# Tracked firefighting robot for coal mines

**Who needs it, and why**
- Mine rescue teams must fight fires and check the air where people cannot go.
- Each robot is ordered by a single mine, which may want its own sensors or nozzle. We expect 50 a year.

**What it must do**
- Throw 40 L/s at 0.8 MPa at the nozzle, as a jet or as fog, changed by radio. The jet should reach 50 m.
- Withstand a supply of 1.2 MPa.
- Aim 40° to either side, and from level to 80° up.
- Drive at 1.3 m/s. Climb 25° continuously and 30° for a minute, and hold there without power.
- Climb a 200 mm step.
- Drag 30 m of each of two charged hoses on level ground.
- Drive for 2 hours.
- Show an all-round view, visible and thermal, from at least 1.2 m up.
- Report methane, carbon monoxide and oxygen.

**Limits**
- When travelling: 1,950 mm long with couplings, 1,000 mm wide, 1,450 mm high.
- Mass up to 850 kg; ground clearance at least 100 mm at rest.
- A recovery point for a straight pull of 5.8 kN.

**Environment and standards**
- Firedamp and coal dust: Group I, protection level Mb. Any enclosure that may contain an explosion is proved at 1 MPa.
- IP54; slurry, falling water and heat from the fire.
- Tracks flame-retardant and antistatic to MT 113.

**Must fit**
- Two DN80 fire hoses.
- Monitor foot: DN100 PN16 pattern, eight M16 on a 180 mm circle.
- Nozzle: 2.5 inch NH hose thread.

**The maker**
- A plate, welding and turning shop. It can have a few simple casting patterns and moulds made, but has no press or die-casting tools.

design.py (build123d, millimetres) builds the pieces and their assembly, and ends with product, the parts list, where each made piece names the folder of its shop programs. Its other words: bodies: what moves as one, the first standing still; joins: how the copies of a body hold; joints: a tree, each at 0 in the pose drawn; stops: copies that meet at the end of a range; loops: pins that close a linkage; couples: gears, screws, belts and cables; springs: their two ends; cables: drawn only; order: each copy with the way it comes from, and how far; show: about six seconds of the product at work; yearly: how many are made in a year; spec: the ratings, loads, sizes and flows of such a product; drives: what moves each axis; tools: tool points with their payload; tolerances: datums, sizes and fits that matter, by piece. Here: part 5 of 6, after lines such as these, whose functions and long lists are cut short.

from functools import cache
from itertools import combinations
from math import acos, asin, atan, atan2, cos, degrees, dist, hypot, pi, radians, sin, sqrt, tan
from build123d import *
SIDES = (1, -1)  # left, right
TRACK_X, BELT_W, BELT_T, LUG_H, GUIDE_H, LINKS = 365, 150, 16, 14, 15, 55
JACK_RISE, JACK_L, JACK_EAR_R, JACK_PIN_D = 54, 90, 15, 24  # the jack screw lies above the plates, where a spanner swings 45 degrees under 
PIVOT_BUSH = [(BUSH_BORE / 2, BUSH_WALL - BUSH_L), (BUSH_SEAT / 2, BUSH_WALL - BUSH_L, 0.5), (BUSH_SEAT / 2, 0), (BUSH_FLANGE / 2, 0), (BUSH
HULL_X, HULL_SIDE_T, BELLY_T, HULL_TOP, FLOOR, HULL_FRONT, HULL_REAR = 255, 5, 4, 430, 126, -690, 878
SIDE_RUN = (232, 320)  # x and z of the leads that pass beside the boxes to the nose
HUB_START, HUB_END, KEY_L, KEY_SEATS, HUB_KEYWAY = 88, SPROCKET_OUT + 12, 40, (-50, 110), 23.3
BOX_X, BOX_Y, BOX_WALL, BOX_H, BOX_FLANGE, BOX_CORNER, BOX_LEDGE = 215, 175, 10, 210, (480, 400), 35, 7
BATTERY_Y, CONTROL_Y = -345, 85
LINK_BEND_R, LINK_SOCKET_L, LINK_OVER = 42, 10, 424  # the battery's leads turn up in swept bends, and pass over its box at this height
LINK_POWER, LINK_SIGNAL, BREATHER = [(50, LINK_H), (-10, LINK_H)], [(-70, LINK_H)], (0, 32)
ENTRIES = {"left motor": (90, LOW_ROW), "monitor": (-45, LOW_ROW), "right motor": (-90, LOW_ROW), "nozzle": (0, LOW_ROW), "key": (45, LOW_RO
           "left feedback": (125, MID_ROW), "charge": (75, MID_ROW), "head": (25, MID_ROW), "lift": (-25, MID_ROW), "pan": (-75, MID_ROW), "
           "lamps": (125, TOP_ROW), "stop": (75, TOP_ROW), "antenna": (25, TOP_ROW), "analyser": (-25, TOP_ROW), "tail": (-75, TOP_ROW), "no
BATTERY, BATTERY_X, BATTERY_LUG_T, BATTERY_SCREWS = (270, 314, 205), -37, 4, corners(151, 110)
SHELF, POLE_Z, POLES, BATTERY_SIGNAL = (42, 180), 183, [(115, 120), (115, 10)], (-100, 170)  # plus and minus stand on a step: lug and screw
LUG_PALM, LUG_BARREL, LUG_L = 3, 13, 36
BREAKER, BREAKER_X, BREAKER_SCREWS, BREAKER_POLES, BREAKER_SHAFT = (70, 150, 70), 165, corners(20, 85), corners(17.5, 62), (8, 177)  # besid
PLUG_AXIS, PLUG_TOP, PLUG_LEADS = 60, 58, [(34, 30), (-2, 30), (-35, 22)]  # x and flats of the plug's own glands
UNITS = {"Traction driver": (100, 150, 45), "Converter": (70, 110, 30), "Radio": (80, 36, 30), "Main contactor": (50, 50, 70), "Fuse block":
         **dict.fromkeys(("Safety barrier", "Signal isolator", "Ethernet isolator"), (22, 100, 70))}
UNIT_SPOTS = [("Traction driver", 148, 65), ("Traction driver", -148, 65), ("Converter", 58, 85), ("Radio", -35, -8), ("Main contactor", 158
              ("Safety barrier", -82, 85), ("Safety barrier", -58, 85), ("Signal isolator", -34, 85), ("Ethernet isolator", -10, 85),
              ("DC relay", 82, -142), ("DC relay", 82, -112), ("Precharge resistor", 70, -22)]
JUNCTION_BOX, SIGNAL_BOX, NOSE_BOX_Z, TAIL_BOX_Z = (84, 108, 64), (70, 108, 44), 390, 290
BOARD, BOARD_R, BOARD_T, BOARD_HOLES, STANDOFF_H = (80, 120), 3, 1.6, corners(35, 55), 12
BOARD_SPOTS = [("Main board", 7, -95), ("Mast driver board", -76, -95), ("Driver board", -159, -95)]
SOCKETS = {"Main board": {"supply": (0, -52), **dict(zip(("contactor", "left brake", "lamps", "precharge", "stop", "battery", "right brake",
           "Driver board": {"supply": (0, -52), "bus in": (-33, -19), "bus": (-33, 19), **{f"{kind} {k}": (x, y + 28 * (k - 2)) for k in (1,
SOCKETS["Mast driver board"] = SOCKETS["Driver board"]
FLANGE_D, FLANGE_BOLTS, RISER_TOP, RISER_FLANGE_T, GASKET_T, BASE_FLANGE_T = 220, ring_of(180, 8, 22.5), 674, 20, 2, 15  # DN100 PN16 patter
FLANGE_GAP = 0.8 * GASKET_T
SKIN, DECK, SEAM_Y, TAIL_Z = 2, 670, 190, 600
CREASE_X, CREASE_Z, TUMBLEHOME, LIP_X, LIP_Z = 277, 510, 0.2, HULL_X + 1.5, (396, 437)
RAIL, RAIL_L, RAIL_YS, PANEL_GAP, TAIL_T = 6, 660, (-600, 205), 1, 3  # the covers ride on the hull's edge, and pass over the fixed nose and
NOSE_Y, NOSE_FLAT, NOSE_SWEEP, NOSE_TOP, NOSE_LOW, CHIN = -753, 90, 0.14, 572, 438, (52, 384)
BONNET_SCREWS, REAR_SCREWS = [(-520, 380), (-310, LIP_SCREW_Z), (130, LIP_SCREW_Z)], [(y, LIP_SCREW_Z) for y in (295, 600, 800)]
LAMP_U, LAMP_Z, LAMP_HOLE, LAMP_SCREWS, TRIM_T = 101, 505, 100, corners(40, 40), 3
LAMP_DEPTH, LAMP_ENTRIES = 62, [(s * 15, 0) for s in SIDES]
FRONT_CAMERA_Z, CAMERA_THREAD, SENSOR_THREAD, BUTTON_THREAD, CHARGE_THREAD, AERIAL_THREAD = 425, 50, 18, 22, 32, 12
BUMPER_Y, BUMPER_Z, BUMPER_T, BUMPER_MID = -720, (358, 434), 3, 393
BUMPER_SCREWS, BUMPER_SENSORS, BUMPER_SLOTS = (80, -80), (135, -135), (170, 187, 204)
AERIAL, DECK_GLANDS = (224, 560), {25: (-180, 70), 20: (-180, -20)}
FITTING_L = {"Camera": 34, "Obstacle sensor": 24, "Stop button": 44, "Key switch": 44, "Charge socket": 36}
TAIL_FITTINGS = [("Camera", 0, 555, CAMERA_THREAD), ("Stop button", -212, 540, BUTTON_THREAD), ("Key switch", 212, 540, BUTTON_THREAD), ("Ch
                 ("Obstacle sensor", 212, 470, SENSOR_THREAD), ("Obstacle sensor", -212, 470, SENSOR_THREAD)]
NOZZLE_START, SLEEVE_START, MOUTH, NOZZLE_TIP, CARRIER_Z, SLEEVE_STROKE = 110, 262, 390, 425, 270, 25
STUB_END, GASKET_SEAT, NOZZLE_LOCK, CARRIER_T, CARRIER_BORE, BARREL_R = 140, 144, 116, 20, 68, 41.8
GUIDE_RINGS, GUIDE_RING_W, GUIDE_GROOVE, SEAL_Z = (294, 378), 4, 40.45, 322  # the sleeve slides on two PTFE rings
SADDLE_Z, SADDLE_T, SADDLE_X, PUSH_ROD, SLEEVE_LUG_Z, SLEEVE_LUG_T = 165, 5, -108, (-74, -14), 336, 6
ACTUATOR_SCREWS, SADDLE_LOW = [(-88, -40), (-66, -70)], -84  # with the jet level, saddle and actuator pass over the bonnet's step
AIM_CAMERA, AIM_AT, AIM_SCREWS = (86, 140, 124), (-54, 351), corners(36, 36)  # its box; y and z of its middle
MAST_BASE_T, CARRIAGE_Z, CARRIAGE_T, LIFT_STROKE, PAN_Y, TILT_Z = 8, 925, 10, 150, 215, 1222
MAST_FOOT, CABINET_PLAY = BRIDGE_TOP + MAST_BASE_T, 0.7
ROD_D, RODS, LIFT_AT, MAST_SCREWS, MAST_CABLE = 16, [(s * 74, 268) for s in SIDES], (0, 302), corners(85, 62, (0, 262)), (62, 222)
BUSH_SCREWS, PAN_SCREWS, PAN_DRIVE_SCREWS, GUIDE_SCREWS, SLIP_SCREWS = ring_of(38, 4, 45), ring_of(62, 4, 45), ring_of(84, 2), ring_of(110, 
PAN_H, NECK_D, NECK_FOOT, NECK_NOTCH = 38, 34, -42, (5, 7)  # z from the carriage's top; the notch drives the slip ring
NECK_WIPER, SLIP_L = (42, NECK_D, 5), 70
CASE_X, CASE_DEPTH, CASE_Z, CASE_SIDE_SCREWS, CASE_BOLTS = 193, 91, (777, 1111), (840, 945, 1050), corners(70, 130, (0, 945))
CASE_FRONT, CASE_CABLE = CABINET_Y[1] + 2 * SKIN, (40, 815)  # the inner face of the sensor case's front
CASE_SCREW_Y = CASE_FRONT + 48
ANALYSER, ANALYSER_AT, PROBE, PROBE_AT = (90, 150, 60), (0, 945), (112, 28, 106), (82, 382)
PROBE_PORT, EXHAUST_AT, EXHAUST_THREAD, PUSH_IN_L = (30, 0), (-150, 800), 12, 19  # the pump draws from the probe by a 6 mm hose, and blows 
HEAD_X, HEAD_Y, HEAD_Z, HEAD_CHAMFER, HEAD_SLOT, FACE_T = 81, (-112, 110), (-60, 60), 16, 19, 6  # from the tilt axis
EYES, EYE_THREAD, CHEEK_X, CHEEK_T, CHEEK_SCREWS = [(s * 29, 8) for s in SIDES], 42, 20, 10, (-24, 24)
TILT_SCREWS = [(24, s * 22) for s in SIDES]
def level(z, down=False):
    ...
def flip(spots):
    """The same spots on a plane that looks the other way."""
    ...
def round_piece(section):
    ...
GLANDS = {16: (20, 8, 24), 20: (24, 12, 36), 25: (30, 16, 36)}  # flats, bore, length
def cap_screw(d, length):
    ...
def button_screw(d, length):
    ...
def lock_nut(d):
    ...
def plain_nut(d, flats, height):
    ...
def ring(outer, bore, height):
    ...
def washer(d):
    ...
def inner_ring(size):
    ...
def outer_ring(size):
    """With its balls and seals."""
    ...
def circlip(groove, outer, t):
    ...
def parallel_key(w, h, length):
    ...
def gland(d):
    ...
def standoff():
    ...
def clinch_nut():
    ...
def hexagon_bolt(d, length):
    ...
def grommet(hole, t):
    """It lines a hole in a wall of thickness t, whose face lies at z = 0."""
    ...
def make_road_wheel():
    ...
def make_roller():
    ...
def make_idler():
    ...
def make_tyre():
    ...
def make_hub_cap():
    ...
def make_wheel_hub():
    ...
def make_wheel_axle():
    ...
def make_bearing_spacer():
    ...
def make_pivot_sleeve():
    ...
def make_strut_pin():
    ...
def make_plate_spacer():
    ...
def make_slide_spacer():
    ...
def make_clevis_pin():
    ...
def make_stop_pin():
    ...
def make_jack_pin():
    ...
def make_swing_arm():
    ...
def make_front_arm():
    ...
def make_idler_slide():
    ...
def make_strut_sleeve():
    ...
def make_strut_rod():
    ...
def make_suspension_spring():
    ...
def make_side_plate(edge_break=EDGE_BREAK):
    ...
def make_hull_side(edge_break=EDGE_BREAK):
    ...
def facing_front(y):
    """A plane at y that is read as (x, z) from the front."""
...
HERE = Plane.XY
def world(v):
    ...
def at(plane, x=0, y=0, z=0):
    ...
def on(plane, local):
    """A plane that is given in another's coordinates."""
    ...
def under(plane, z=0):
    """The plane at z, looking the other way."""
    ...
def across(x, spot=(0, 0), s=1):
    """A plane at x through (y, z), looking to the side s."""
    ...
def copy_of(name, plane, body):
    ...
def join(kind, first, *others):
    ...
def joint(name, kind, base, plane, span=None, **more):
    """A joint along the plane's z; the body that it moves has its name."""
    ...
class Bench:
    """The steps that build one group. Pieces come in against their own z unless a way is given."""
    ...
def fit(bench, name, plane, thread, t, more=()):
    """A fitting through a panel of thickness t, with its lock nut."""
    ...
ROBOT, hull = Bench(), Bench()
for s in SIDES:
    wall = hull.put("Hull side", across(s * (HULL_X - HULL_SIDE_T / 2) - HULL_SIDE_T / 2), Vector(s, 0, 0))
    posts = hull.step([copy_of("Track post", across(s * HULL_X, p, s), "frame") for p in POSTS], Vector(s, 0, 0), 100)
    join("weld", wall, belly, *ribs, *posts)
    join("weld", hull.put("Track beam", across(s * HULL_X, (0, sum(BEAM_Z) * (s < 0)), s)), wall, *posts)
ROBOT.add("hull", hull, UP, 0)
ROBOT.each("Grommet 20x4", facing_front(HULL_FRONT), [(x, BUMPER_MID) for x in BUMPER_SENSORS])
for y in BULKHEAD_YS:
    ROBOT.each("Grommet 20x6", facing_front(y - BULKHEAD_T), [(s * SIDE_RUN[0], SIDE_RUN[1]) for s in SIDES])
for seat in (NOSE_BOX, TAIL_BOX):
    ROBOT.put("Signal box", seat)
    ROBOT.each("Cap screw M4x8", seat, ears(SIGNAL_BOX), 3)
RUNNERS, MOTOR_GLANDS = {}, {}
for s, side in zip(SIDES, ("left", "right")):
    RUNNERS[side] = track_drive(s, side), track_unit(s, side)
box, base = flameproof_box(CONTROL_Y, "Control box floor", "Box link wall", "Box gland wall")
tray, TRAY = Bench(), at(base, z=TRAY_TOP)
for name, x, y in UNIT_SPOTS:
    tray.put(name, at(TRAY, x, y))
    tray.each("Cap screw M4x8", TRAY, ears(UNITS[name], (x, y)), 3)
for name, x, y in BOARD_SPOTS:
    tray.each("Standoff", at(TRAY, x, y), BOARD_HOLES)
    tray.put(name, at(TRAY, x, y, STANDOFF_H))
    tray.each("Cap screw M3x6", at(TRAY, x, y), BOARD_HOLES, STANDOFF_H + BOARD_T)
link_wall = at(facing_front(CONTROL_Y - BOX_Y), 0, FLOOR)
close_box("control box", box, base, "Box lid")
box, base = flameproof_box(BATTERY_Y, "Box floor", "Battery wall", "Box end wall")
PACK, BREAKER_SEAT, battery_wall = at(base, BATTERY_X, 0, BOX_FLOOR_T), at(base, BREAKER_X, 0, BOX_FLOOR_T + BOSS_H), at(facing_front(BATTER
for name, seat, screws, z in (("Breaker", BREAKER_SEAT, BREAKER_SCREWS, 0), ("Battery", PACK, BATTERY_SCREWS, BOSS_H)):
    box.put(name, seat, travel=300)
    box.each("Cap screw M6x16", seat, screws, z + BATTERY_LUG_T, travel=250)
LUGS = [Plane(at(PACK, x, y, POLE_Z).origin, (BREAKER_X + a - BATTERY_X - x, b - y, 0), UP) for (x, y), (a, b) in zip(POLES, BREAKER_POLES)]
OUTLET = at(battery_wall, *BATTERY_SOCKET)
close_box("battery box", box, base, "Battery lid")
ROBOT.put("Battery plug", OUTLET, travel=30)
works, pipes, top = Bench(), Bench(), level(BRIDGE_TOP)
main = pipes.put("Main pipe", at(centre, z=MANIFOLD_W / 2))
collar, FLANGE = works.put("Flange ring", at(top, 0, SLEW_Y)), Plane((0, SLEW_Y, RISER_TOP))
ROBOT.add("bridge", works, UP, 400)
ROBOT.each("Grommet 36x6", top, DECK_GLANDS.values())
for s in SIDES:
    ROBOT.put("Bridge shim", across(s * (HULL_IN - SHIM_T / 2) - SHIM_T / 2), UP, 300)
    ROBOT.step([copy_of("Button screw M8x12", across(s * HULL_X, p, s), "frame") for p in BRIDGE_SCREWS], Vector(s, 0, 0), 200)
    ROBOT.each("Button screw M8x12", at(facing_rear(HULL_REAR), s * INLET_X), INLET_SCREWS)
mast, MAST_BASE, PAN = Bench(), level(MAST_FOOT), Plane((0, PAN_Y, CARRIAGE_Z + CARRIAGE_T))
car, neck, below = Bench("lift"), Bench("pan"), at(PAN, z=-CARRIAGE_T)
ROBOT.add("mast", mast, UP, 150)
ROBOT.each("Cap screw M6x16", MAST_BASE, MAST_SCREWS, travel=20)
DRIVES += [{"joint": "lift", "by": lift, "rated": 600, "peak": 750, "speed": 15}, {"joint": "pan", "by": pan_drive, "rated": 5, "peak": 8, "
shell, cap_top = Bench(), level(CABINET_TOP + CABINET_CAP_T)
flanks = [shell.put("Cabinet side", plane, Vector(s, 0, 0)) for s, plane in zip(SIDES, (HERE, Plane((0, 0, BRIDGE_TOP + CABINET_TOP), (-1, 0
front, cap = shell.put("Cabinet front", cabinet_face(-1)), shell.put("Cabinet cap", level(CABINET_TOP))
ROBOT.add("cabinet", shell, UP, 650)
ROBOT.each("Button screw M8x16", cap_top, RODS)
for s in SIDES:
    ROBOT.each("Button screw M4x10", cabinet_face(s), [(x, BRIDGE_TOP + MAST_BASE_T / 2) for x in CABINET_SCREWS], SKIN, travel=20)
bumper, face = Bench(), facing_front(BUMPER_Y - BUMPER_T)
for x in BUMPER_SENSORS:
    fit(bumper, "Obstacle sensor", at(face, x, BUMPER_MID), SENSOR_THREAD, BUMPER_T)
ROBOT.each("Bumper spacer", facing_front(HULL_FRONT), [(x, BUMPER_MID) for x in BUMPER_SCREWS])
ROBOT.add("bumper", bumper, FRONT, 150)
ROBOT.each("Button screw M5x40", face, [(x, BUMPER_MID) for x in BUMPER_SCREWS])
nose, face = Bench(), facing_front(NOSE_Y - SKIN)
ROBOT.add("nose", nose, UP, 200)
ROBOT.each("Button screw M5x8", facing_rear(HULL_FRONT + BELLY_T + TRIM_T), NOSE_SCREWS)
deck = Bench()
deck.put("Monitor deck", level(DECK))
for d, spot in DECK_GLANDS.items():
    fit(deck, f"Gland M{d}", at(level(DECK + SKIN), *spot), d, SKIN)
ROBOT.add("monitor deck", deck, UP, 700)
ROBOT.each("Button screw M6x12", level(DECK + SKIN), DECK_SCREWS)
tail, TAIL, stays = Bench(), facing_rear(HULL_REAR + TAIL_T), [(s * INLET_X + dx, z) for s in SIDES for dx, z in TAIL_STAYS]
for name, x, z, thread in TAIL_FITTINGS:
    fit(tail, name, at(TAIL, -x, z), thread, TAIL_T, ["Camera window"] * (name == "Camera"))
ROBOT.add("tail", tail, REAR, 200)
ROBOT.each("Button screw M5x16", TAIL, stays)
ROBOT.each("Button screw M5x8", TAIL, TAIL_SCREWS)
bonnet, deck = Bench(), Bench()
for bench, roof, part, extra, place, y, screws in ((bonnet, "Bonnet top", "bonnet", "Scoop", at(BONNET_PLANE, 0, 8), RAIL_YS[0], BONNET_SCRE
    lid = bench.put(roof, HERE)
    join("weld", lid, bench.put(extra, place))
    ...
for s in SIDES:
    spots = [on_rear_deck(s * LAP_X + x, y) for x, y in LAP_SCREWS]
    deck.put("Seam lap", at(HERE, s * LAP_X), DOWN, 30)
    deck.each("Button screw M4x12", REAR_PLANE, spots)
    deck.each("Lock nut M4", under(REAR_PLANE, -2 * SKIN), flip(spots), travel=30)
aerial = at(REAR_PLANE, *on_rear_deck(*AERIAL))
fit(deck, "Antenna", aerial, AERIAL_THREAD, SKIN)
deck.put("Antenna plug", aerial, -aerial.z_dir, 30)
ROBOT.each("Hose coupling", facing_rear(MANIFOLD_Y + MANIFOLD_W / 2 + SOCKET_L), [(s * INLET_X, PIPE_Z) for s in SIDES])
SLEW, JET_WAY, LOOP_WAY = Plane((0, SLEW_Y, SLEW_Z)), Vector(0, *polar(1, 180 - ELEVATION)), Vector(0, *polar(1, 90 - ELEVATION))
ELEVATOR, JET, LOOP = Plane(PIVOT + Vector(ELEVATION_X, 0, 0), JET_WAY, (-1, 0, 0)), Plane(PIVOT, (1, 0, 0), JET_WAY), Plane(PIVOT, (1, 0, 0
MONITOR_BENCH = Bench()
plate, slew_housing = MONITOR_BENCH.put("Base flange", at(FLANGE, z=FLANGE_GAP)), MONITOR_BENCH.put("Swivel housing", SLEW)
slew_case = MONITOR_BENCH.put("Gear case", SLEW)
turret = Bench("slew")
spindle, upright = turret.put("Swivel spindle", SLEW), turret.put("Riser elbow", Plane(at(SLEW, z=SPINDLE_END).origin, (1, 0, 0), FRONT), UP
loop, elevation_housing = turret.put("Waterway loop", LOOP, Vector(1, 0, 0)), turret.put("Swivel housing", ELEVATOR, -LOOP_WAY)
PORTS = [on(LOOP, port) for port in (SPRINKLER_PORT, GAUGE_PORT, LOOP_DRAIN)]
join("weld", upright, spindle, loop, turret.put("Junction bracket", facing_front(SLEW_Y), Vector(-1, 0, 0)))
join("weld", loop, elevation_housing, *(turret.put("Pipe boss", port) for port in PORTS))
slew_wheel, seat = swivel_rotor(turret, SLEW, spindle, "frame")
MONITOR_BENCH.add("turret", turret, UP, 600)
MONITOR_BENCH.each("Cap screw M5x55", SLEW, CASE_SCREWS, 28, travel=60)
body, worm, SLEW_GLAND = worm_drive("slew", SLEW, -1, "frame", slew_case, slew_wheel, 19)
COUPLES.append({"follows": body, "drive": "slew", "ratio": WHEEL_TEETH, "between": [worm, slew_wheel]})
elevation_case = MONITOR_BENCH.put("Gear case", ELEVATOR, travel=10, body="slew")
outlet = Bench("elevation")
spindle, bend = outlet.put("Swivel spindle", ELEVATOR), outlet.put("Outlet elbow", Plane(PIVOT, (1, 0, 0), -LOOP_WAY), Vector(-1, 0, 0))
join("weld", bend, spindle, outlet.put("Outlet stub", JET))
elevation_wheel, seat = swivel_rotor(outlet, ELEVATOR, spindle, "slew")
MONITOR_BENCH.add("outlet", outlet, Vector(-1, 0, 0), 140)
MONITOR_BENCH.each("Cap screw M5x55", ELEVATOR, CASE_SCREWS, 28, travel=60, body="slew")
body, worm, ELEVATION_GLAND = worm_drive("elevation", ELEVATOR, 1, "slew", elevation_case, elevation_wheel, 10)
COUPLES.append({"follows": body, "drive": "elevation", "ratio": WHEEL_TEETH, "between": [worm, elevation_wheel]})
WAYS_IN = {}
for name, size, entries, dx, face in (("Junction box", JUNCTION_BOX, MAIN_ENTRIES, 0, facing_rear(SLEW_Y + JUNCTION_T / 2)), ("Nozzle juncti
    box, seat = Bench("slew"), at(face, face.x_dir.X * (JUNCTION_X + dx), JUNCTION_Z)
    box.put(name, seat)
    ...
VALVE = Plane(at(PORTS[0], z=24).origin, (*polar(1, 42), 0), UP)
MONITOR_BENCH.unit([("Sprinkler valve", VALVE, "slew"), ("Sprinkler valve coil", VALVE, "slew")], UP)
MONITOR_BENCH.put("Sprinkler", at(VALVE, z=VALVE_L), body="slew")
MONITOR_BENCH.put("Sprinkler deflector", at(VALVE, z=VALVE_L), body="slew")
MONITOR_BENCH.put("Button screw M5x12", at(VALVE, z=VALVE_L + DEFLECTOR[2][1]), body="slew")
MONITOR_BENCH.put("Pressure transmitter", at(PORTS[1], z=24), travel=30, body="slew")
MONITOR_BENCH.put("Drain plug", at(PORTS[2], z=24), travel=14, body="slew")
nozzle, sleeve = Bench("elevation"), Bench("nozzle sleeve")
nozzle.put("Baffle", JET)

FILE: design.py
nozzle.put("Nozzle gasket", at(JET, z=STUB_END - 0.5), -JET_WAY, 60)
for name, z in (("Guide ring", GUIDE_RINGS[0] + 0.05), ("Nozzle O-ring", SEAL_Z), ("Guide ring", GUIDE_RINGS[1] + 0.05)):
    nozzle.put(name, at(JET, z=z))
nozzle.unit([("Aiming camera", JET, None), ("Aiming camera front", front := at(JET, AIM_X, AIM_AT[0], AIM_AT[1] + AIM_CAMERA[2] / 2 - 12), None), ("Aiming camera window", front, None)], Vector(-1, 0, 0))
nozzle.each("Button screw M5x12", on(JET, AIM_SIDE), AIM_SCREWS, travel=20)
pusher = nozzle.unit([("Nozzle actuator", JET, None), ("Nozzle push rod", at(JET, *PUSH_ROD, SLEEVE_LUG_Z), "nozzle sleeve")], -LOOP_WAY)
nozzle.each("Cap screw M6x16", under(JET, SADDLE_Z), flip(ACTUATOR_SCREWS))
join("weld", sleeve.put("Nozzle sleeve", JET), sleeve.put("Sleeve lug", at(JET, z=SLEEVE_LUG_Z), Vector(-1, 0, 0)))
nozzle.add("sleeve", sleeve, JET_WAY, 200)
nozzle.put("Cap screw M6x16", at(JET, *PUSH_ROD, SLEEVE_LUG_Z + SLEEVE_LUG_T), body="nozzle sleeve")
for face in (AIM_GLAND, ACTUATOR_GLAND):
    nozzle.put("Gland M16", on(JET, face), travel=40)
MONITOR_BENCH.add("nozzle", nozzle, JET_WAY, 300)
MONITOR_BENCH.put("Set screw M6x10", on(JET, at(facing_front(-46.6), 0, NOZZLE_LOCK)), travel=20, body="elevation")
joint("nozzle sleeve", "slide", "elevation", at(JET, z=SLEEVE_START), [0, SLEEVE_STROKE])
DRIVES.append({"joint": "nozzle sleeve", "by": pusher, "rated": 500, "peak": 600, "speed": 6})

# The monitor is lowered onto eight studs as one unit; their nuts come in from the side and take an open spanner
ROBOT.each("Flange stud", FLANGE, FLANGE_BOLTS)
ROBOT.put("Flange gasket", at(FLANGE, z=(FLANGE_GAP - GASKET_T) / 2))
ROBOT.add("monitor", MONITOR_BENCH, UP, 600)
for x, y in FLANGE_BOLTS:
    nut = copy_of("Nut M16", Plane(at(FLANGE, x, y, FLANGE_GAP + BASE_FLANGE_T).origin, (-y, x, 0), UP), "frame")
    ROBOT.steps.append({"put": [nut], "path": [world(UP * 19), world((x / 3, y / 3, 0))]})

# Sensor case
inside = facing_rear(CASE_FRONT)
panel_bench = Bench()
front = panel_bench.put("Sensor case front", HERE)
join("press", front, *panel_bench.each("Clinch stud M4x12", inside, ears(ANALYSER, ANALYSER_AT), -SKIN, FRONT))
for s in SIDES:
    join("press", front, *panel_bench.step([copy_of("Clinch nut M5", across(s * (CASE_X - SKIN), (CASE_SCREW_Y, z), -s), "frame") for z in CASE_SIDE_SCREWS], Vector(-s, 0, 0), 20))
ROBOT.add("sensor case", panel_bench, REAR, 60)
ROBOT.put("Grommet 20x4", at(inside, -CASE_CABLE[0], CASE_CABLE[1]))
ROBOT.each("Button screw M5x8", inside, CASE_BOLTS)
ROBOT.put("Gas analyser", at(inside, *ANALYSER_AT))
ROBOT.each("Lock nut M4", inside, ears(ANALYSER, ANALYSER_AT), 3)
GAS_IN, GAS_OUT = (on(at(inside, *ANALYSER_AT), port) for port in GAS_PORTS)
for port in (GAS_IN, GAS_OUT):
    ROBOT.put("Push-in fitting", port, travel=20)
fit(ROBOT, "Exhaust vent", EXHAUST := at(facing_front(CASE_FRONT - SKIN), *EXHAUST_AT), EXHAUST_THREAD, SKIN)
cover, roof = Bench(), level(CASE_Z[1] + SKIN)
cover.put("Sensor case cover", HERE)
cover.put("Gas and sound probe", at(roof, *PROBE_AT))
cover.each("Cap screw M4x12", roof, ears(PROBE, PROBE_AT), 3)
cover.each("Lock nut M4", under(roof, -SKIN), flip(ears(PROBE, PROBE_AT)), travel=30)
cover.put("Push-in fitting", SAMPLE := under(at(roof, *about([PROBE_PORT], PROBE_AT)[0])), travel=30)
ROBOT.add("case cover", cover, REAR, 200)
for s in SIDES:
    ROBOT.step([copy_of("Button screw M5x8", across(s * (CASE_X + SKIN), (CASE_SCREW_Y, z), s), "frame") for z in CASE_SIDE_SCREWS], Vector(s, 0, 0), 40)

# Head
join("press", ROBOT.put("Neck guide", at(cap_top, 0, PAN_Y)), ROBOT.put("Neck wiper", at(cap_top, 0, PAN_Y, 12 - NECK_WIPER[2])))
ROBOT.each("Button screw M4x16", at(cap_top, 0, PAN_Y), GUIDE_SCREWS, 12)
head, TILT, HEAD = Bench("tilt"), across(0, (PAN_Y, TILT_Z)), Plane((0, PAN_Y, TILT_Z))
FACE = at(facing_front(PAN_Y + HEAD_Y[0]), 0, TILT_Z)
face = head.put("Head face", FACE)
flanks = [head.put(f"{side} head side", HEAD, REAR) for side in ("Left", "Right")]
for plate in (face, head.put("Head back", at(facing_front(PAN_Y + HEAD_Y[1] + SKIN), 0, TILT_Z), REAR)):
    join("weld", plate, *flanks)
for name, eye in zip(("Thermal imager", "Zoom camera"), EYES):
    head.unit([(name, at(FACE, *eye), None), (name + " window", at(FACE, *eye, FACE_T), None)], REAR, 30)
    head.put("Bezel", at(FACE, *eye, FACE_T))
rings = []
for s, side in zip(SIDES, ("left", "right")):
    cheek, plane = Bench("tilt"), Plane((s * CHEEK_X, PAN_Y, TILT_Z), (0, s, 0), (s, 0, 0))
    plate = cheek.put("Tilt cheek", plane)
    inner, outer = cheek.bearing("6001", plane, -plane.z_dir, "pan", "tilt")
    join("press", plate, outer)
    rings.append(inner)
    head.add(f"{side} cheek", cheek, UP, 200)
CHEEK_SPOTS = [(s * (CHEEK_X + CHEEK_T / 2), y) for s in SIDES for y in CHEEK_SCREWS]
head.each("Button screw M4x10", under(HEAD, HEAD_Z[0] - SKIN), CHEEK_SPOTS)
ROBOT.add("head", head, UP, 200)
ROBOT.step([copy_of("Tilt spacer", across(s * NECK_D / 2, (PAN_Y, TILT_Z), s), "pan") for s in SIDES], UP, 120)
join("press", ROBOT.put("Tilt shaft", TILT, Vector(-1, 0, 0), body="pan"), *rings)  # by a C-frame press, whose tubular anvil bears on the left inner ring
ROBOT.put("Set screw M6x10", at(facing_rear(PAN_Y + 15), 0, TILT_Z), travel=120, body="pan")
seat = at(TILT, z=CHEEK_X + CHEEK_T)
tilt_drive = ROBOT.unit([("Tilt drive", seat, "tilt"), ("Tilt drive output", seat, "pan")], seat.z_dir, 80)
ROBOT.each("Cap screw M4x40", seat, TILT_SCREWS, 34, body="tilt")
ROBOT.put("Hood", HEAD, body="tilt")
ROBOT.each("Button screw M4x10", HEAD, CHEEK_SPOTS, HEAD_Z[1] + 2 * SKIN, body="tilt")
joint("tilt", "hinge", "pan", under(TILT), [-50, 90], after={"lift": LIFT_STROKE})  # the face nears the neck at 50 down; the controller frees pan and tilt once the mast is up
DRIVES.append({"joint": "tilt", "by": tilt_drive, "rated": 5, "peak": 8, "speed": 20})

# Bonnet and rear deck slide on last, and each comes off alone by six screws. Only the antenna's lead goes with them: it is unplugged once it has passed the tail
ROBOT.add("bonnet", bonnet, FRONT, 1100)
ROBOT.add("rear deck", deck, REAR, 850)
for s in SIDES:
    ROBOT.step([copy_of("Button screw M5x8", across(s * (LIP_X + SKIN), p, s), "frame") for p in BONNET_SCREWS + REAR_SCREWS], Vector(s, 0, 0), 20)

# Each endless belt is laid under the road wheels and round the sprocket, and is then lifted over the idler, whose slide is run right back.
for s, side in zip(SIDES, ("left", "right")):
    belt = ROBOT.put("Track belt", across(s * TRACK_X), in_place="wound")
    sprocket, runners = RUNNERS[side]
    COUPLES += [{"follows": name, "drive": f"{side} track drive", "between": [runner, sprocket], "belt": belt} for name, runner in runners.items()]


# ---- Wiring
CABLES = []


def cable(d, *way, finish="black rubber", bend=None, straight=(0, 0), bow=False):
    """Straight runs from corner to corner, joined by arcs. A body's name holds for the corners after it.
    The ends stay straight for the length of their glands. With bow, the two corners between which the body changes become one free loop."""
    body, points, through = "frame", [], []
    for p in way:
        body, points = (p, points) if isinstance(p, str) else (body, points + [(body, Vector(p))])
    runs = [b - a for (_, a), (_, b) in zip(points, points[1:])]
    room = [runs[0].length - straight[0], *(run.length / 2 for run in runs[1:-1]), runs[-1].length - straight[1]]
    through.append((*points[0], runs[0]))
    for k, ((body, p), a, b) in enumerate(zip(points[1:], runs, runs[1:])):
        back = min((bend or 4 * d) * tan(radians(a.get_angle(b)) / 2), room[k], room[k + 1])
        through += [(body, p + run.normalized() * s * back, run) for run, s in ((a, -1), (b, 1)) if not bow or points[k + 1 + s][0] == body]
    through.append((*points[-1], runs[-1]))
    kept = [now for now, before in zip(through, [None] + through) if not before or (now[1] - before[1]).length > 1]
    CABLES.append({"d": d, "finish": finish, "through": [[body, world(p), world(way.normalized())] for body, p, way in kept]})


def out_of(face, run, start=0):
    """The corners by which a lead leaves a gland's seat."""
    return [at(face, z=start).origin, at(face, z=run).origin]


def into(face, run, end=0):
    return out_of(face, run, end)[::-1]


def tray_point(x, y, z):
    return TRAY.from_local_coords((x, y, z))


def plug(board, name):
    """The corners by which a lead leaves a socket on a board."""
    kind, x, y = BOARD_SPOTS[board]
    dx, dy = SOCKETS[kind][name]
    return [tray_point(x + dx, y + dy, z) for z in (STANDOFF_H + BOARD_T + 6, 70 + 25 * board)]


def terminal(unit, dx=0, dy=0, rise=35):
    """The corners by which a lead leaves the top of a unit on the tray."""
    name, x, y = UNIT_SPOTS[unit]
    return [tray_point(x + dx, y + dy, UNITS[name][2] + z) for z in (0, rise)]


def entry(name, run=0):
    """A point on the axis of a gland in the control box's rear wall."""
    x, z = ENTRIES[name]
    return x, CONTROL_Y + BOX_Y + run, FLOOR + z


def out_of_box(start, name, run=75):
    """From a socket or terminal out through its gland."""
    return [*start, entry(name, -60), entry(name, run)]


def trunk(name, d, cores, *way, **how):
    """A sheathed cable, and its cores (diameter, start) as far as its gland."""
    for size, start in cores:
        cable(size, *out_of_box(start, name, -BOX_WALL), finish=how.get("finish", "black rubber"))
    cable(d, entry(name, -BOX_WALL), *way, **how)


def up_the_mast(name, run, z, dx, dy, top):
    x, y, _ = entry(name, run)
    hole = MAST_CABLE[0] + dx, MAST_CABLE[1] + dy
    return [entry(name, run), (x, y, 400), (hole[0] + 10, y, 440), (hole[0] + 10, y, z), (*hole, z), (*hole, top)]


def axis_cores(board, k, d):
    return [(d, plug(board, f"motor {k}")), (3, plug(board, f"encoder {k}"))]


MAIN, MAST, MONITOR = range(3)
LEFT_DRIVER, RIGHT_DRIVER, CONVERTER, RADIO, CONTACTOR, FUSES, BODY_BARRIER, GAS_BARRIER, SIGNALS, ETHERNET, PRECHARGE_RELAY, CHARGE_RELAY, RESISTOR = range(13)
POWER, SAFE, WHITE, HOSE = "orange rubber", "blue rubber", "#e8e4dc rubber", "white plastic"
M16, M20, M25 = (length for _, _, length in GLANDS.values())
PLUS, FUSED, CONTROL, CHARGE, MINUS = (24, -14), (-2, -14), (24, 14), (2, 14), (-24, 0)  # studs on the fuse block
# Poles, breaker, socket; the plug's leads pass over the battery box and down between the lids
plug_leads = [[p := at(OUTLET, x, PLUG_TOP, PLUG_AXIS).origin, (p.X, p.Y, LINK_OVER)] for x, _ in PLUG_LEADS]
for k, (post, finish) in enumerate(((PLUS, POWER), (MINUS, "black rubber"))):
    line, load = (at(BREAKER_SEAT, *BREAKER_POLES[n], BREAKER[2]).origin for n in (k, 3 - k))
    lug, socket, knee = at(LUGS[k], LUG_L, 0, LUG_BARREL / 2 - 0.5).origin, under(at(OUTLET, 7 * SIDES[k], -4)), at(link_wall, *LINK_POWER[k], LINK_BEND_R).origin
    cable(14, lug, (line.X, line.Y, lug.Z), line, finish=finish, bend=45)
    cable(11, load, (load.X, load.Y, socket.origin.Z), *into(socket, 30, BOX_WALL + 4), finish=finish)
    cable(14, *plug_leads[k], (knee.X, knee.Y, LINK_OVER), knee, (knee.X, CONTROL_Y - 130, knee.Z), *terminal(FUSES, *post, 72)[::-1], finish=finish, bend=LINK_BEND_R)
signal, pack_plug = at(link_wall, *LINK_SIGNAL[0]), on(PACK, across(BATTERY[0] / 2, BATTERY_SIGNAL))
cable(6, at(pack_plug, z=12).origin, *into(under(at(OUTLET, 0, 10)), BOX_Y + BATTERY_SIGNAL[0], BOX_WALL + 4))
cable(8, *plug_leads[2], (signal.origin.X, CONTROL_Y - BOX_Y - 24, LINK_OVER), at(signal, z=70).origin, at(signal, z=-40).origin, *plug(MAIN, "battery")[::-1], bend=25)
cable(10, *terminal(FUSES, *FUSED, 75), *terminal(CONTACTOR, 14, -12)[::-1], finish=POWER, bend=30)
cable(3, *terminal(FUSES, *CONTROL, 55), *terminal(PRECHARGE_RELAY, 9, -7, 50)[::-1], finish=POWER)
cable(3, *terminal(PRECHARGE_RELAY, 9, 7, 25), *terminal(RESISTOR, -20, 0, 45)[::-1], finish=POWER)
cable(3, *terminal(RESISTOR, 20, 0, 75), *terminal(CONTACTOR, -12, 10, 20)[::-1], finish=POWER)
cable(4, *terminal(FUSES, *CHARGE, 45), *terminal(CHARGE_RELAY, 9, -7, 40)[::-1], finish=POWER)
cable(4, *terminal(FUSES, *MINUS, 60), *terminal(CONVERTER, 28, -48, 50)[::-1])
for socket, end in (("contactor", terminal(CONTACTOR, -18, -18, 20)), ("precharge", terminal(PRECHARGE_RELAY, -9, 0)), ("radio", terminal(RADIO, -30, -8, 40)), ("isolator", terminal(SIGNALS, 0, -42, 20))):
    cable(4, *plug(MAIN, socket), *end[::-1])
for module in (BODY_BARRIER, GAS_BARRIER, ETHERNET):
    cable(4, *terminal(CONVERTER, -20, -30, 70), *terminal(module, 0, -42, 30)[::-1])
cable(4, *terminal(RADIO, 30, -8, 60), *terminal(ETHERNET, 0, -34, 20)[::-1])
for board in (MAIN, MAST, MONITOR):
    cable(5, *terminal(CONVERTER, -12 * board, -45, 45 + 20 * board), *plug(board, "supply")[::-1])
for a, b in ((MAIN, MAST), (MAST, MONITOR)):
    cable(4, *plug(a, "bus"), *plug(b, "bus in")[::-1])
cable(4, *plug(MONITOR, "bus"), *terminal(RIGHT_DRIVER, -45, -62, 40)[::-1])
cable(4, *terminal(RIGHT_DRIVER, 45, -62, 20), *terminal(LEFT_DRIVER, -45, -62, 20)[::-1])

# To the traction motors: the phases; and Hall sensors and encoder, which the driver reads, with the brake
for s, side, driver in zip(SIDES, ("left", "right"), (LEFT_DRIVER, RIGHT_DRIVER)):
    phases, feedback = MOTOR_GLANDS[side, 25], MOTOR_GLANDS[side, 20]
    cable(9, *terminal(CONTACTOR, -12, 10 + 5 * s, 50), *terminal(driver, 10, -62, 60)[::-1], finish=POWER, bend=28)
    cable(9, *terminal(FUSES, MINUS[0], -12 * s, 60), *terminal(driver, -10, -62, 45)[::-1], bend=28)
    trunk(f"{side} motor", 15, [(6, terminal(driver, s * dx, -10, 25)) for dx in (-35, -15, 5)], entry(f"{side} motor", 90), *into(phases, 60), finish=POWER)
    trunk(f"{side} feedback", 10, [(3, terminal(driver, s * 25, 20, 60)), (3, terminal(driver, s * 38, 20, 60)), (3, plug(MAIN, f"{side} brake"))],
          entry(f"{side} feedback", 54), (feedback.origin.X, 360, 275), *into(feedback, 65))

# To the nose and the tail; the intrinsically safe trunks are blue, and share no sheath, gland or box with the others
safe_cores = lambda dy: [(3, terminal(BODY_BARRIER, 0, dy, 70)), (3, terminal(SIGNALS, 0, dy, 70)), (4, terminal(ETHERNET, 0, dy, 70))]
top, (run_x, run_z) = NOSE_BOX_Z + SIGNAL_BOX[0] / 2, SIDE_RUN
trunk("nose", 10, safe_cores(22), entry("nose", 110), (-run_x, 370, run_z), (-run_x, -590, run_z), (0, -590, 400), (0, NOSE_BOX.origin.Y + SIGNAL_BOX[2], 400), finish=SAFE)
cable(5, (0, -665, top), (0, -665, 458), (0, -703, 458), (0, -703, FRONT_CAMERA_Z), (0, NOSE_Y + 32, FRONT_CAMERA_Z), finish=SAFE, bend=15)
for s in SIDES:
    cable(4, (s * SIGNAL_BOX[1] / 2, -655, BUMPER_MID), (s * BUMPER_SENSORS[0], -655, BUMPER_MID), (s * BUMPER_SENSORS[0], BUMPER_Y + 21, BUMPER_MID), finish=SAFE)
lamp_lead = lambda k, n: into(under(at(LAMP_PLANES[k], SIDES[k] * LAMP_U + LAMP_ENTRIES[n][0]), -LAMP_DEPTH), 60)
cable(7, *out_of_box(plug(MAIN, "lamps"), "lamps", 110), (run_x, 370, run_z), (run_x, -590, run_z), *lamp_lead(0, 0))
cable(7, *lamp_lead(0, 1)[::-1], *lamp_lead(1, 0))
top, tail_y = TAIL_BOX_Z + SIGNAL_BOX[1] / 2, HULL_REAR + TAIL_T
trunk("tail", 10, safe_cores(30), entry("tail", 160), (0, 720, TAIL_BOX_Z + 20), (0, TAIL_BOX.origin.Y - SIGNAL_BOX[2], TAIL_BOX_Z + 20), finish=SAFE)
for k, (name, x, z, _) in enumerate(TAIL_FITTINGS):
    end = [(x, tail_y - 68, z), (x, tail_y - FITTING_L[name], z)]
    if name == "Stop button":
        cable(7, *out_of_box(plug(MAIN, "stop"), "stop", 190), (x, 580, 400), (x, 700, z), end[1])
    elif name == "Key switch":
        trunk("key", 10, [(3.5, terminal(FUSES, *CONTROL, 40)), (3.5, terminal(CONVERTER, 20, -40, 37))], entry("key", 100), (45, 480, 345), (x, 600, 400), (x, 700, z), end[1], finish=POWER)
    elif name == "Charge socket":
        trunk("charge", 11, [(4, terminal(CHARGE_RELAY, 9, 7, 75)), (4, terminal(FUSES, *MINUS, 85)), (3, terminal(CHARGE_RELAY, -9, 0, 75))],
              entry("charge", 130), (x, 680, 395), (x, tail_y - 72, 395), (x, tail_y - 72, z), end[1], finish=POWER, bend=34)
    else:
        cable(5, (x / 10 + 25 * (x == 0), 845 + 2 * k, top), (x / 10 + 25 * (x == 0), 845 + 2 * k, 400), (x + 25 * (x == 0), tail_y - 68, 425), *end, finish=SAFE)
cable(6, *out_of_box(terminal(RADIO, 10, 0, 130), "antenna", -8))
cable(6, entry("antenna", 30), entry("antenna", 150), (120, 520, 370), (120, 650, 370), (120, 650, 470), (150, 505, 470), (150, 505, 560), *(at(aerial, 0, -y, -18).origin for y in (60, 22)))  # slack for 400 mm of the deck's travel

# Up the mast
below = CARRIAGE_Z - 34
x, y, z = LIFT_GLAND.origin + Vector(*LIFT_AT, MAST_FOOT)
trunk("lift", 8, axis_cores(MAST, 1, 3), *up_the_mast("lift", 105, 500, -6, 6, 760), (x, y, 760), (x, y, z))
x, y, z = PAN_GLAND.origin + Vector(0, PAN_Y, CARRIAGE_Z)
trunk("pan", 8, axis_cores(MAST, 2, 3), *up_the_mast("pan", 85, 515, 6, -6, 830), (35, 178, 830), (35, 178, 665), "lift", (x, 200, 665), (x, y, 790), (x, y, z), bend=26)
trunk("head", 8, [(2.5, plug(MAST, "motor 3")), (2.5, plug(MAST, "encoder 3")), (3.5, terminal(RADIO, -10, 10, 90))],
      *up_the_mast("head", 85, 490, -6, -6, 790), (10, 262, 790), (10, 262, 660), "lift", (0, PAN_Y - 15, 660), (0, PAN_Y, 760), (0, PAN_Y, below - SLIP_L), bend=26)

trunk("analyser", 8, [(3, terminal(GAS_BARRIER, 0, 30, 70)), (3, terminal(SIGNALS, 0, 38, 70))], *up_the_mast("analyser", 78, 530, 6, 6, 700), (CASE_CABLE[0], 250, CASE_CABLE[1]), (CASE_CABLE[0], CASE_FRONT + 35, CASE_CABLE[1]),
      (CASE_CABLE[0], CASE_FRONT + 35, ANALYSER_AT[1] - ANALYSER[1] / 2), finish=SAFE)
cable(6, (30, PROBE_AT[1], ANALYSER_AT[1] + ANALYSER[1] / 2), (30, PROBE_AT[1], 1050), (*PROBE_AT, 1075), (*PROBE_AT, CASE_Z[1] + SKIN), finish=SAFE)
# PTFE hoses, 6 x 4. The sample hose holds about 6 mL, under a second of the pump's flow, and is long enough to be pulled off with the cover drawn back
cable(6, *out_of(SAMPLE, 70, 4), (170, PROBE_AT[1], 960), (170, PROBE_AT[1], 815), (100, GAS_IN.origin.Y, 815), *into(GAS_IN, 55, 4), finish=HOSE, bend=32)
cable(6, *out_of(GAS_OUT, 40, 4), (EXHAUST_AT[0], CASE_FRONT + 55, GAS_OUT.origin.Z), *into(under(EXHAUST), 57, PUSH_IN_L), finish=HOSE, bend=32)
for x, dz, end in ((-2.2, -1.2, [(-8, -42, 38), (-29, -42, 8), (-29, HEAD_Y[0] + 56, 8)]), (2.2, -1.2, [(8, -42, 38), (29, -42, 8), (29, HEAD_Y[0] + 56, 8)]), (0, 2.6, [(53, 96, 38), (53, 96, 0), (53, 78, 0)])):
    cable(4, "pan", (x, PAN_Y - 2 - dz, below + 16), (x, PAN_Y - 2 - dz, TILT_Z - 28 + dz), (x, PAN_Y + 62, TILT_Z - 28 + dz), "tilt", *(HEAD.from_local_coords(p) for p in [(x * 3, 62, 38)] + end), bend=13)

# To the monitor: one trunk for slew, elevation, valve and transmitter, and one for the nozzle's actuator and camera
# Each stands in a free loop between the deck and its box; the thicker one's is 500 mm long, and bends on 56 mm (3.7 diameters) or more over the whole slew
main, second = DECK_GLANDS.values()
trunk("monitor", 15, axis_cores(MONITOR, 1, 5) + axis_cores(MONITOR, 2, 5) + [(5, plug(MAIN, "monitor"))],
      entry("monitor", 135), (-50, 395, 380), (-125, 395, 540), (*main, 540), (*main, 760), (-260, 190, 840), "slew", (-330, 120, 900), *into(WAYS_IN["monitor"], 150), straight=(0, M25))
trunk("nozzle", 12, axis_cores(MONITOR, 3, 4) + [(4, terminal(RADIO, 0, 10, 45))],
      entry("nozzle", 165), (-20, 425, 380), (-100, 425, 510), (-100, 60, 510), (*second, 510), (*second, 750), (-260, -35, 745), "slew", *into(WAYS_IN["nozzle"], 120), finish=WHITE, bend=40, straight=(0, M20), bow=True)
cable(8, *out_of(SLEW_GLAND, 55), (-240, 0, 760), "slew", (-230, 35, 815), *into(WAYS_IN["slew"], 50), finish=WHITE, bend=26, straight=(M16, M16), bow=True)
for lead, face, body, loop in (("camera", on(JET, AIM_GLAND), "elevation", [(-115, -450, 700), (15, -420, 636), (80, -280, 672), (46, -154, 701), (-70, -140, 711), (-136, -110, 790)]),
                               ("actuator", on(JET, ACTUATOR_GLAND), "elevation", [(-30, -385, 690), (25, -350, 656), (60, -255, 690), (36, -138, 711), (-61, -122, 718), (-108, -105, 790)]),
                               ("elevation", ELEVATION_GLAND, "slew", [(60, -330, 790), (110, -300, 672), (158, -205, 688), (120, -110, 690), (27, -126, 716), (-52, -110, 722), (-82, -70, 803)])):
    cable(8, body, *out_of(face, 70), loop[0], "slew", *loop[1:], *into(WAYS_IN[lead], 56), finish=WHITE, bend=120, straight=(M16, M16), bow=True)
cable(5, "slew", at(VALVE, 52, 17, -5).origin, at(VALVE, 52, 50, -5).origin, (60, 85, 965), (-22, 75, 953), *into(WAYS_IN["valve"], 44), straight=(0, M16))
cable(5, "slew", *out_of(PORTS[1], 90, 53), (290, 46, 925), (150, 38, 925), (45, 40, 923), (20, 78, 923), (-24, 78, 923), *into(WAYS_IN["transmitter"], 42), straight=(0, M16))

if __name__ == "__main__":
    assembly = Compound(children=[
        *[place * make_hull_belly() for place in PLACES["Hull belly"]],  # Hull belly
        *[place * make_bulkhead() for place in PLACES["Bulkhead"]],  # Bulkhead
        *[place * make_tow_rib() for place in PLACES["Tow rib"]],  # Tow rib
        *[place * make_hull_side() for place in PLACES["Hull side"]],  # Hull side
        *[place * make_track_post() for place in PLACES["Track post"]],  # Track post
        *[place * make_track_beam() for place in PLACES["Track beam"]],  # Track beam
        *[place * make_tow_lug() for place in PLACES["Tow lug"]],  # Tow lug
        *[place * lidded_box(SIGNAL_BOX) for place in PLACES["Signal box"]],  # Signal box
        *[place * cap_screw(4, 8) for place in PLACES["Cap screw M4x8"]],  # Cap screw M4x8
        *[place * make_reducer_housing() for place in PLACES["Reducer housing"]],  # Reducer housing
        *[place * make_reducer_output() for place in PLACES["Reducer output"]],  # Reducer output
        *[place * make_reducer_input() for place in PLACES["Reducer input"]],  # Reducer input
        *[place * make_traction_motor() for place in PLACES["Traction motor"]],  # Traction motor
        *[place * make_traction_rotor() for place in PLACES["Traction motor rotor"]],  # Traction motor rotor
        *[place * cap_screw(8, 25) for place in PLACES["Cap screw M8x25"]],  # Cap screw M8x25
        *[place * cap_screw(3, 8) for place in PLACES["Cap screw M3x8"]],  # Cap screw M3x8
        *[place * make_drive_shaft() for place in PLACES["Drive shaft"]],  # Drive shaft
        *[place * inner_ring("6209") for place in PLACES["Bearing 6209 inner ring"]],  # Bearing 6209 inner ring
        *[place * outer_ring("6209") for place in PLACES["Bearing 6209 outer ring"]],  # Bearing 6209 outer ring
        *[place * make_bearing_cartridge() for place in PLACES["Bearing cartridge"]],  # Bearing cartridge
        *[place * make_seal_cover() for place in PLACES["Seal cover"]],  # Seal cover
        *[place * ring(62, 45, 8) for place in PLACES["Shaft seal"]],  # Shaft seal
        *[place * cap_screw(6, 20) for place in PLACES["Cap screw M6x20"]],  # Cap screw M6x20
        *[place * parallel_key(12, 8, KEY_L) for place in PLACES["Key 12x8x40"]],  # Key 12x8x40
        *[place * cap_screw(10, 40) for place in PLACES["Cap screw M10x40"]],  # Cap screw M10x40
        *[place * make_sprocket_hub() for place in PLACES["Sprocket hub"]],  # Sprocket hub
        *[place * make_sprocket() for place in PLACES["Sprocket"]],  # Sprocket
        *[place * cap_screw(10, 30) for place in PLACES["Cap screw M10x30"]],  # Cap screw M10x30
        *[place * make_end_washer() for place in PLACES["End washer"]],  # End washer
        *[place * cap_screw(16, 30) for place in PLACES["Cap screw M16x30"]],  # Cap screw M16x30
        *[place * make_side_plate() for place in PLACES["Side plate"]],  # Side plate
        *[place * make_stop_pin() for place in PLACES["Stop pin"]],  # Stop pin
        *[place * make_pivot_sleeve() for place in PLACES["Pivot sleeve"]],  # Pivot sleeve
        *[place * make_strut_pin() for place in PLACES["Strut pin"]],  # Strut pin
        *[place * make_plate_spacer() for place in PLACES["Plate spacer"]],  # Plate spacer
        *[place * make_front_arm() for place in PLACES["Front arm"]],  # Front arm
        *[place * round_piece(PIVOT_BUSH) for place in PLACES["Pivot bush"]],  # Pivot bush
        *[place * make_wheel_hub() for place in PLACES["Wheel hub"]],  # Wheel hub
        *[place * inner_ring("6004") for place in PLACES["Bearing 6004 inner ring"]],  # Bearing 6004 inner ring
        *[place * outer_ring("6004") for place in PLACES["Bearing 6004 outer ring"]],  # Bearing 6004 outer ring
        *[place * make_bearing_spacer() for place in PLACES["Bearing spacer"]],  # Bearing spacer
        *[place * make_strut_rod() for place in PLACES["Strut rod"]],  # Strut rod
        *[place * make_clevis_pin() for place in PLACES["Clevis pin"]],  # Clevis pin
        *[place * circlip(9.6, 14, 1) for place in PLACES["Circlip 10"]],  # Circlip 10
        *[place * make_suspension_spring() for place in PLACES["Suspension spring"]],  # Suspension spring
        *[place * make_strut_sleeve() for place in PLACES["Strut sleeve"]],  # Strut sleeve
        *[place * make_road_wheel() for place in PLACES["Road wheel"]],  # Road wheel
        *[place * make_tyre() for place in PLACES["Tyre"]],  # Tyre
        *[place * make_wheel_axle() for place in PLACES["Wheel axle"]],  # Wheel axle
        *[place * lock_nut(16) for place in PLACES["Lock nut M16"]],  # Lock nut M16
        *[place * make_hub_cap() for place in PLACES["Hub cap"]],  # Hub cap
        *[place * button_screw(4, 30) for place in PLACES["Button screw M4x30"]],  # Button screw M4x30
        *[place * make_swing_arm() for place in PLACES["Swing arm"]],  # Swing arm
        *[place * make_slide_spacer() for place in PLACES["Slide spacer"]],  # Slide spacer
        *[place * make_idler_slide() for place in PLACES["Idler slide"]],  # Idler slide
        *[place * make_jack_pin() for place in PLACES["Jack pin"]],  # Jack pin
        *[place * plain_nut(12, 18, 6) for place in PLACES["Thin nut M12"]],  # Thin nut M12
        *[place * hexagon_bolt(12, JACK_L) for place in PLACES["Hexagon bolt M12x90"]],  # Hexagon bolt M12x90
        *[place * washer(12) for place in PLACES["Washer M12"]],  # Washer M12
        *[place * cap_screw(12, 80) for place in PLACES["Cap screw M12x80"]],  # Cap screw M12x80
        *[place * cap_screw(8, 70) for place in PLACES["Cap screw M8x70"]],  # Cap screw M8x70
        *[place * lock_nut(12) for place in PLACES["Lock nut M12"]],  # Lock nut M12
        *[place * lock_nut(8) for place in PLACES["Lock nut M8"]],  # Lock nut M8
        *[place * make_roller() for place in PLACES["Roller"]],  # Roller
        *[place * make_idler() for place in PLACES["Idler"]],  # Idler
        *[place * washer(16) for place in PLACES["Washer M16"]],  # Washer M16
        *[place * cap_screw(16, 90) for place in PLACES["Cap screw M16x90"]],  # Cap screw M16x90
        *[place * make_box_floor() for place in PLACES["Box floor"]],  # Box floor
        *[place * make_boss() for place in PLACES["Boss"]],  # Boss
        *[place * make_box_end_wall() for place in PLACES["Box end wall"]],  # Box end wall
        *[place * make_box_link_wall() for place in PLACES["Box link wall"]],  # Box link wall
        *[place * make_box_side_wall() for place in PLACES["Box side wall"]],  # Box side wall
        *[place * make_box_flange() for place in PLACES["Box flange"]],  # Box flange
        *[place * make_battery() for place in PLACES["Battery"]],  # Battery
        *[place * cap_screw(6, 16) for place in PLACES["Cap screw M6x16"]],  # Cap screw M6x16
        *[place * gland(25) for place in PLACES["Gland M25"]],  # Gland M25
        *[place * gland(20) for place in PLACES["Gland M20"]],  # Gland M20
        *[place * make_box_lid() for place in PLACES["Box lid"]],  # Box lid
        *[place * button_screw(8, 16) for place in PLACES["Button screw M8x16"]],  # Button screw M8x16
        *[place * make_box_gland_wall() for place in PLACES["Box gland wall"]],  # Box gland wall
        *[place * make_equipment_tray() for place in PLACES["Equipment tray"]],  # Equipment tray
        *[place * bought_unit(UNITS["Traction driver"]) for place in PLACES["Traction driver"]],  # Traction driver
        *[place * bought_unit(UNITS["Converter"]) for place in PLACES["Converter"]],  # Converter
        *[place * bought_unit(UNITS["Radio"]) for place in PLACES["Radio"]],  # Radio
        *[place * bought_unit(UNITS["Main contactor"]) for place in PLACES["Main contactor"]],  # Main contactor
        *[place * bought_unit(UNITS["Fuse block"]) for place in PLACES["Fuse block"]],  # Fuse block
        *[place * bought_unit(UNITS["Safety barrier"]) for place in PLACES["Safety barrier"]],  # Safety barrier
        *[place * standoff() for place in PLACES["Standoff"]],  # Standoff
        *[place * make_main_board() for place in PLACES["Main board"]],  # Main board
        *[place * cap_screw(3, 6) for place in PLACES["Cap screw M3x6"]],  # Cap screw M3x6
        *[place * make_driver_board() for place in PLACES["Driver board"]],  # Driver board
        *[place * make_bridge() for place in PLACES["Bridge"]],  # Bridge
        *[place * make_manifold() for place in PLACES["Manifold"]],  # Manifold
        *[place * make_inlet_socket() for place in PLACES["Inlet socket"]],  # Inlet socket
        *[place * make_manifold_end() for place in PLACES["Manifold end"]],  # Manifold end
        *[place * make_inlet_bracket() for place in PLACES["Inlet bracket"]],  # Inlet bracket
        *[place * make_pipe_boss() for place in PLACES["Pipe boss"]],  # Pipe boss
        *[place * make_main_pipe() for place in PLACES["Main pipe"]],  # Main pipe
        *[place * make_pipe_elbow() for place in PLACES["Pipe elbow"]],  # Pipe elbow
        *[place * make_riser_pipe() for place in PLACES["Riser pipe"]],  # Riser pipe
        *[place * make_flange_ring() for place in PLACES["Flange ring"]],  # Flange ring
        *[place * make_riser_flange() for place in PLACES["Riser flange"]],  # Riser flange
        *[place * make_drain_valve() for place in PLACES["Drain valve"]],  # Drain valve
        *[place * grommet(36, 6) for place in PLACES["Grommet 36x6"]],  # Grommet 36x6
        *[place * make_mast_base() for place in PLACES["Mast base"]],  # Mast base
        *[place * grommet(36, 8) for place in PLACES["Grommet 36x8"]],  # Grommet 36x8
        *[place * make_guide_rod() for place in PLACES["Guide rod"]],  # Guide rod
        *[place * make_lift_actuator() for place in PLACES["Lift actuator"]],  # Lift actuator
        *[place * make_lift_rod() for place in PLACES["Lift rod"]],  # Lift rod
        *[place * cap_screw(8, 20) for place in PLACES["Cap screw M8x20"]],  # Cap screw M8x20
        *[place * make_carriage() for place in PLACES["Carriage"]],  # Carriage
        *[place * make_ball_bush() for place in PLACES["Ball bush"]],  # Ball bush
        *[place * cap_screw(4, 14) for place in PLACES["Cap screw M4x14"]],  # Cap screw M4x14
        *[place * make_neck() for place in PLACES["Neck"]],  # Neck
        *[place * inner_ring("61806") for place in PLACES["Bearing 61806 inner ring"]],  # Bearing 61806 inner ring
        *[place * outer_ring("61806") for place in PLACES["Bearing 61806 outer ring"]],  # Bearing 61806 outer ring
        *[place * make_pan_housing() for place in PLACES["Pan housing"]],  # Pan housing
        *[place * circlip(28.6, 36, 1.5) for place in PLACES["Circlip 30"]],  # Circlip 30
        *[place * cap_screw(5, 16) for place in PLACES["Cap screw M5x16"]],  # Cap screw M5x16
        *[place * make_pan_drive() for place in PLACES["Pan drive"]],  # Pan drive
        *[place * make_pan_drive_output() for place in PLACES["Pan drive output"]],  # Pan drive output
        *[place * cap_screw(5, 20) for place in PLACES["Cap screw M5x20"]],  # Cap screw M5x20
        *[place * make_slip_ring() for place in PLACES["Slip ring"]],  # Slip ring
        *[place * make_slip_ring_rotor() for place in PLACES["Slip ring rotor"]],  # Slip ring rotor
        *[place * make_cabinet_back() for place in PLACES["Cabinet back"]],  # Cabinet back
        *[place * make_cabinet_side() for place in PLACES["Cabinet side"]],  # Cabinet side
        *[place * clinch_nut() for place in PLACES["Clinch nut M5"]],  # Clinch nut M5
        *[place * make_cabinet_front() for place in PLACES["Cabinet front"]],  # Cabinet front
        *[place * make_cabinet_cap() for place in PLACES["Cabinet cap"]],  # Cabinet cap
        *[place * button_screw(4, 10) for place in PLACES["Button screw M4x10"]],  # Button screw M4x10
        *[place * make_bumper() for place in PLACES["Bumper"]],  # Bumper
        *[place * make_obstacle_sensor() for place in PLACES["Obstacle sensor"]],  # Obstacle sensor
        *[place * plain_nut(18, 24, 4) for place in PLACES["Panel nut M18"]],  # Panel nut M18
        *[place * make_bumper_spacer() for place in PLACES["Bumper spacer"]],  # Bumper spacer
        *[place * button_screw(5, 40) for place in PLACES["Button screw M5x40"]],  # Button screw M5x40
        *[place * make_bonnet_top() for place in PLACES["Bonnet top"]],  # Bonnet top
        *[place * make_left_bonnet_side() for place in PLACES["Left bonnet side"]],  # Left bonnet side
        *[place * make_right_bonnet_side() for place in PLACES["Right bonnet side"]],  # Right bonnet side
        *[place * make_nose() for place in PLACES["Nose"]],  # Nose
        *[place * make_scoop() for place in PLACES["Scoop"]],  # Scoop
        *[place * make_grille() for place in PLACES["Grille"]],  # Grille
        *[place * button_screw(4, 12) for place in PLACES["Button screw M4x12"]],  # Button screw M4x12
        *[place * lock_nut(4) for place in PLACES["Lock nut M4"]],  # Lock nut M4
        *[place * make_headlight() for place in PLACES["Headlight"]],  # Headlight
        *[place * make_headlight_lens() for place in PLACES["Headlight lens"]],  # Headlight lens
        *[place * make_lamp_surround() for place in PLACES["Lamp surround"]],  # Lamp surround
        *[place * make_camera() for place in PLACES["Camera"]],  # Camera
        *[place * make_camera_window() for place in PLACES["Camera window"]],  # Camera window
        *[place * plain_nut(50, 57, 4) for place in PLACES["Panel nut M50"]],  # Panel nut M50
        *[place * make_monitor_deck() for place in PLACES["Monitor deck"]],  # Monitor deck
        *[place * plain_nut(20, 24, 4) for place in PLACES["Panel nut M20"]],  # Panel nut M20
        *[place * button_screw(6, 12) for place in PLACES["Button screw M6x12"]],  # Button screw M6x12
        *[place * make_rear_deck() for place in PLACES["Rear deck"]],  # Rear deck
        *[place * make_left_rear_side() for place in PLACES["Left rear side"]],  # Left rear side
        *[place * make_right_rear_side() for place in PLACES["Right rear side"]],  # Right rear side
        *[place * make_tail_panel() for place in PLACES["Tail panel"]],  # Tail panel
        *[place * make_rear_cover() for place in PLACES["Rear cover"]],  # Rear cover
        *[place * make_stop_button() for place in PLACES["Stop button"]],  # Stop button
        *[place * plain_nut(22, 27, 4) for place in PLACES["Panel nut M22"]],  # Panel nut M22
        *[place * make_key_switch() for place in PLACES["Key switch"]],  # Key switch
        *[place * make_charge_socket() for place in PLACES["Charge socket"]],  # Charge socket
        *[place * make_antenna() for place in PLACES["Antenna"]],  # Antenna
        *[place * plain_nut(12, 17, 4) for place in PLACES["Panel nut M12"]],  # Panel nut M12
        *[place * make_hose_coupling() for place in PLACES["Hose coupling"]],  # Hose coupling
        *[place * make_base_flange() for place in PLACES["Base flange"]],  # Base flange
        *[place * make_swivel_housing() for place in PLACES["Swivel housing"]],  # Swivel housing
        *[place * make_flange_gasket() for place in PLACES["Flange gasket"]],  # Flange gasket
        *[place * make_gear_case() for place in PLACES["Gear case"]],  # Gear case
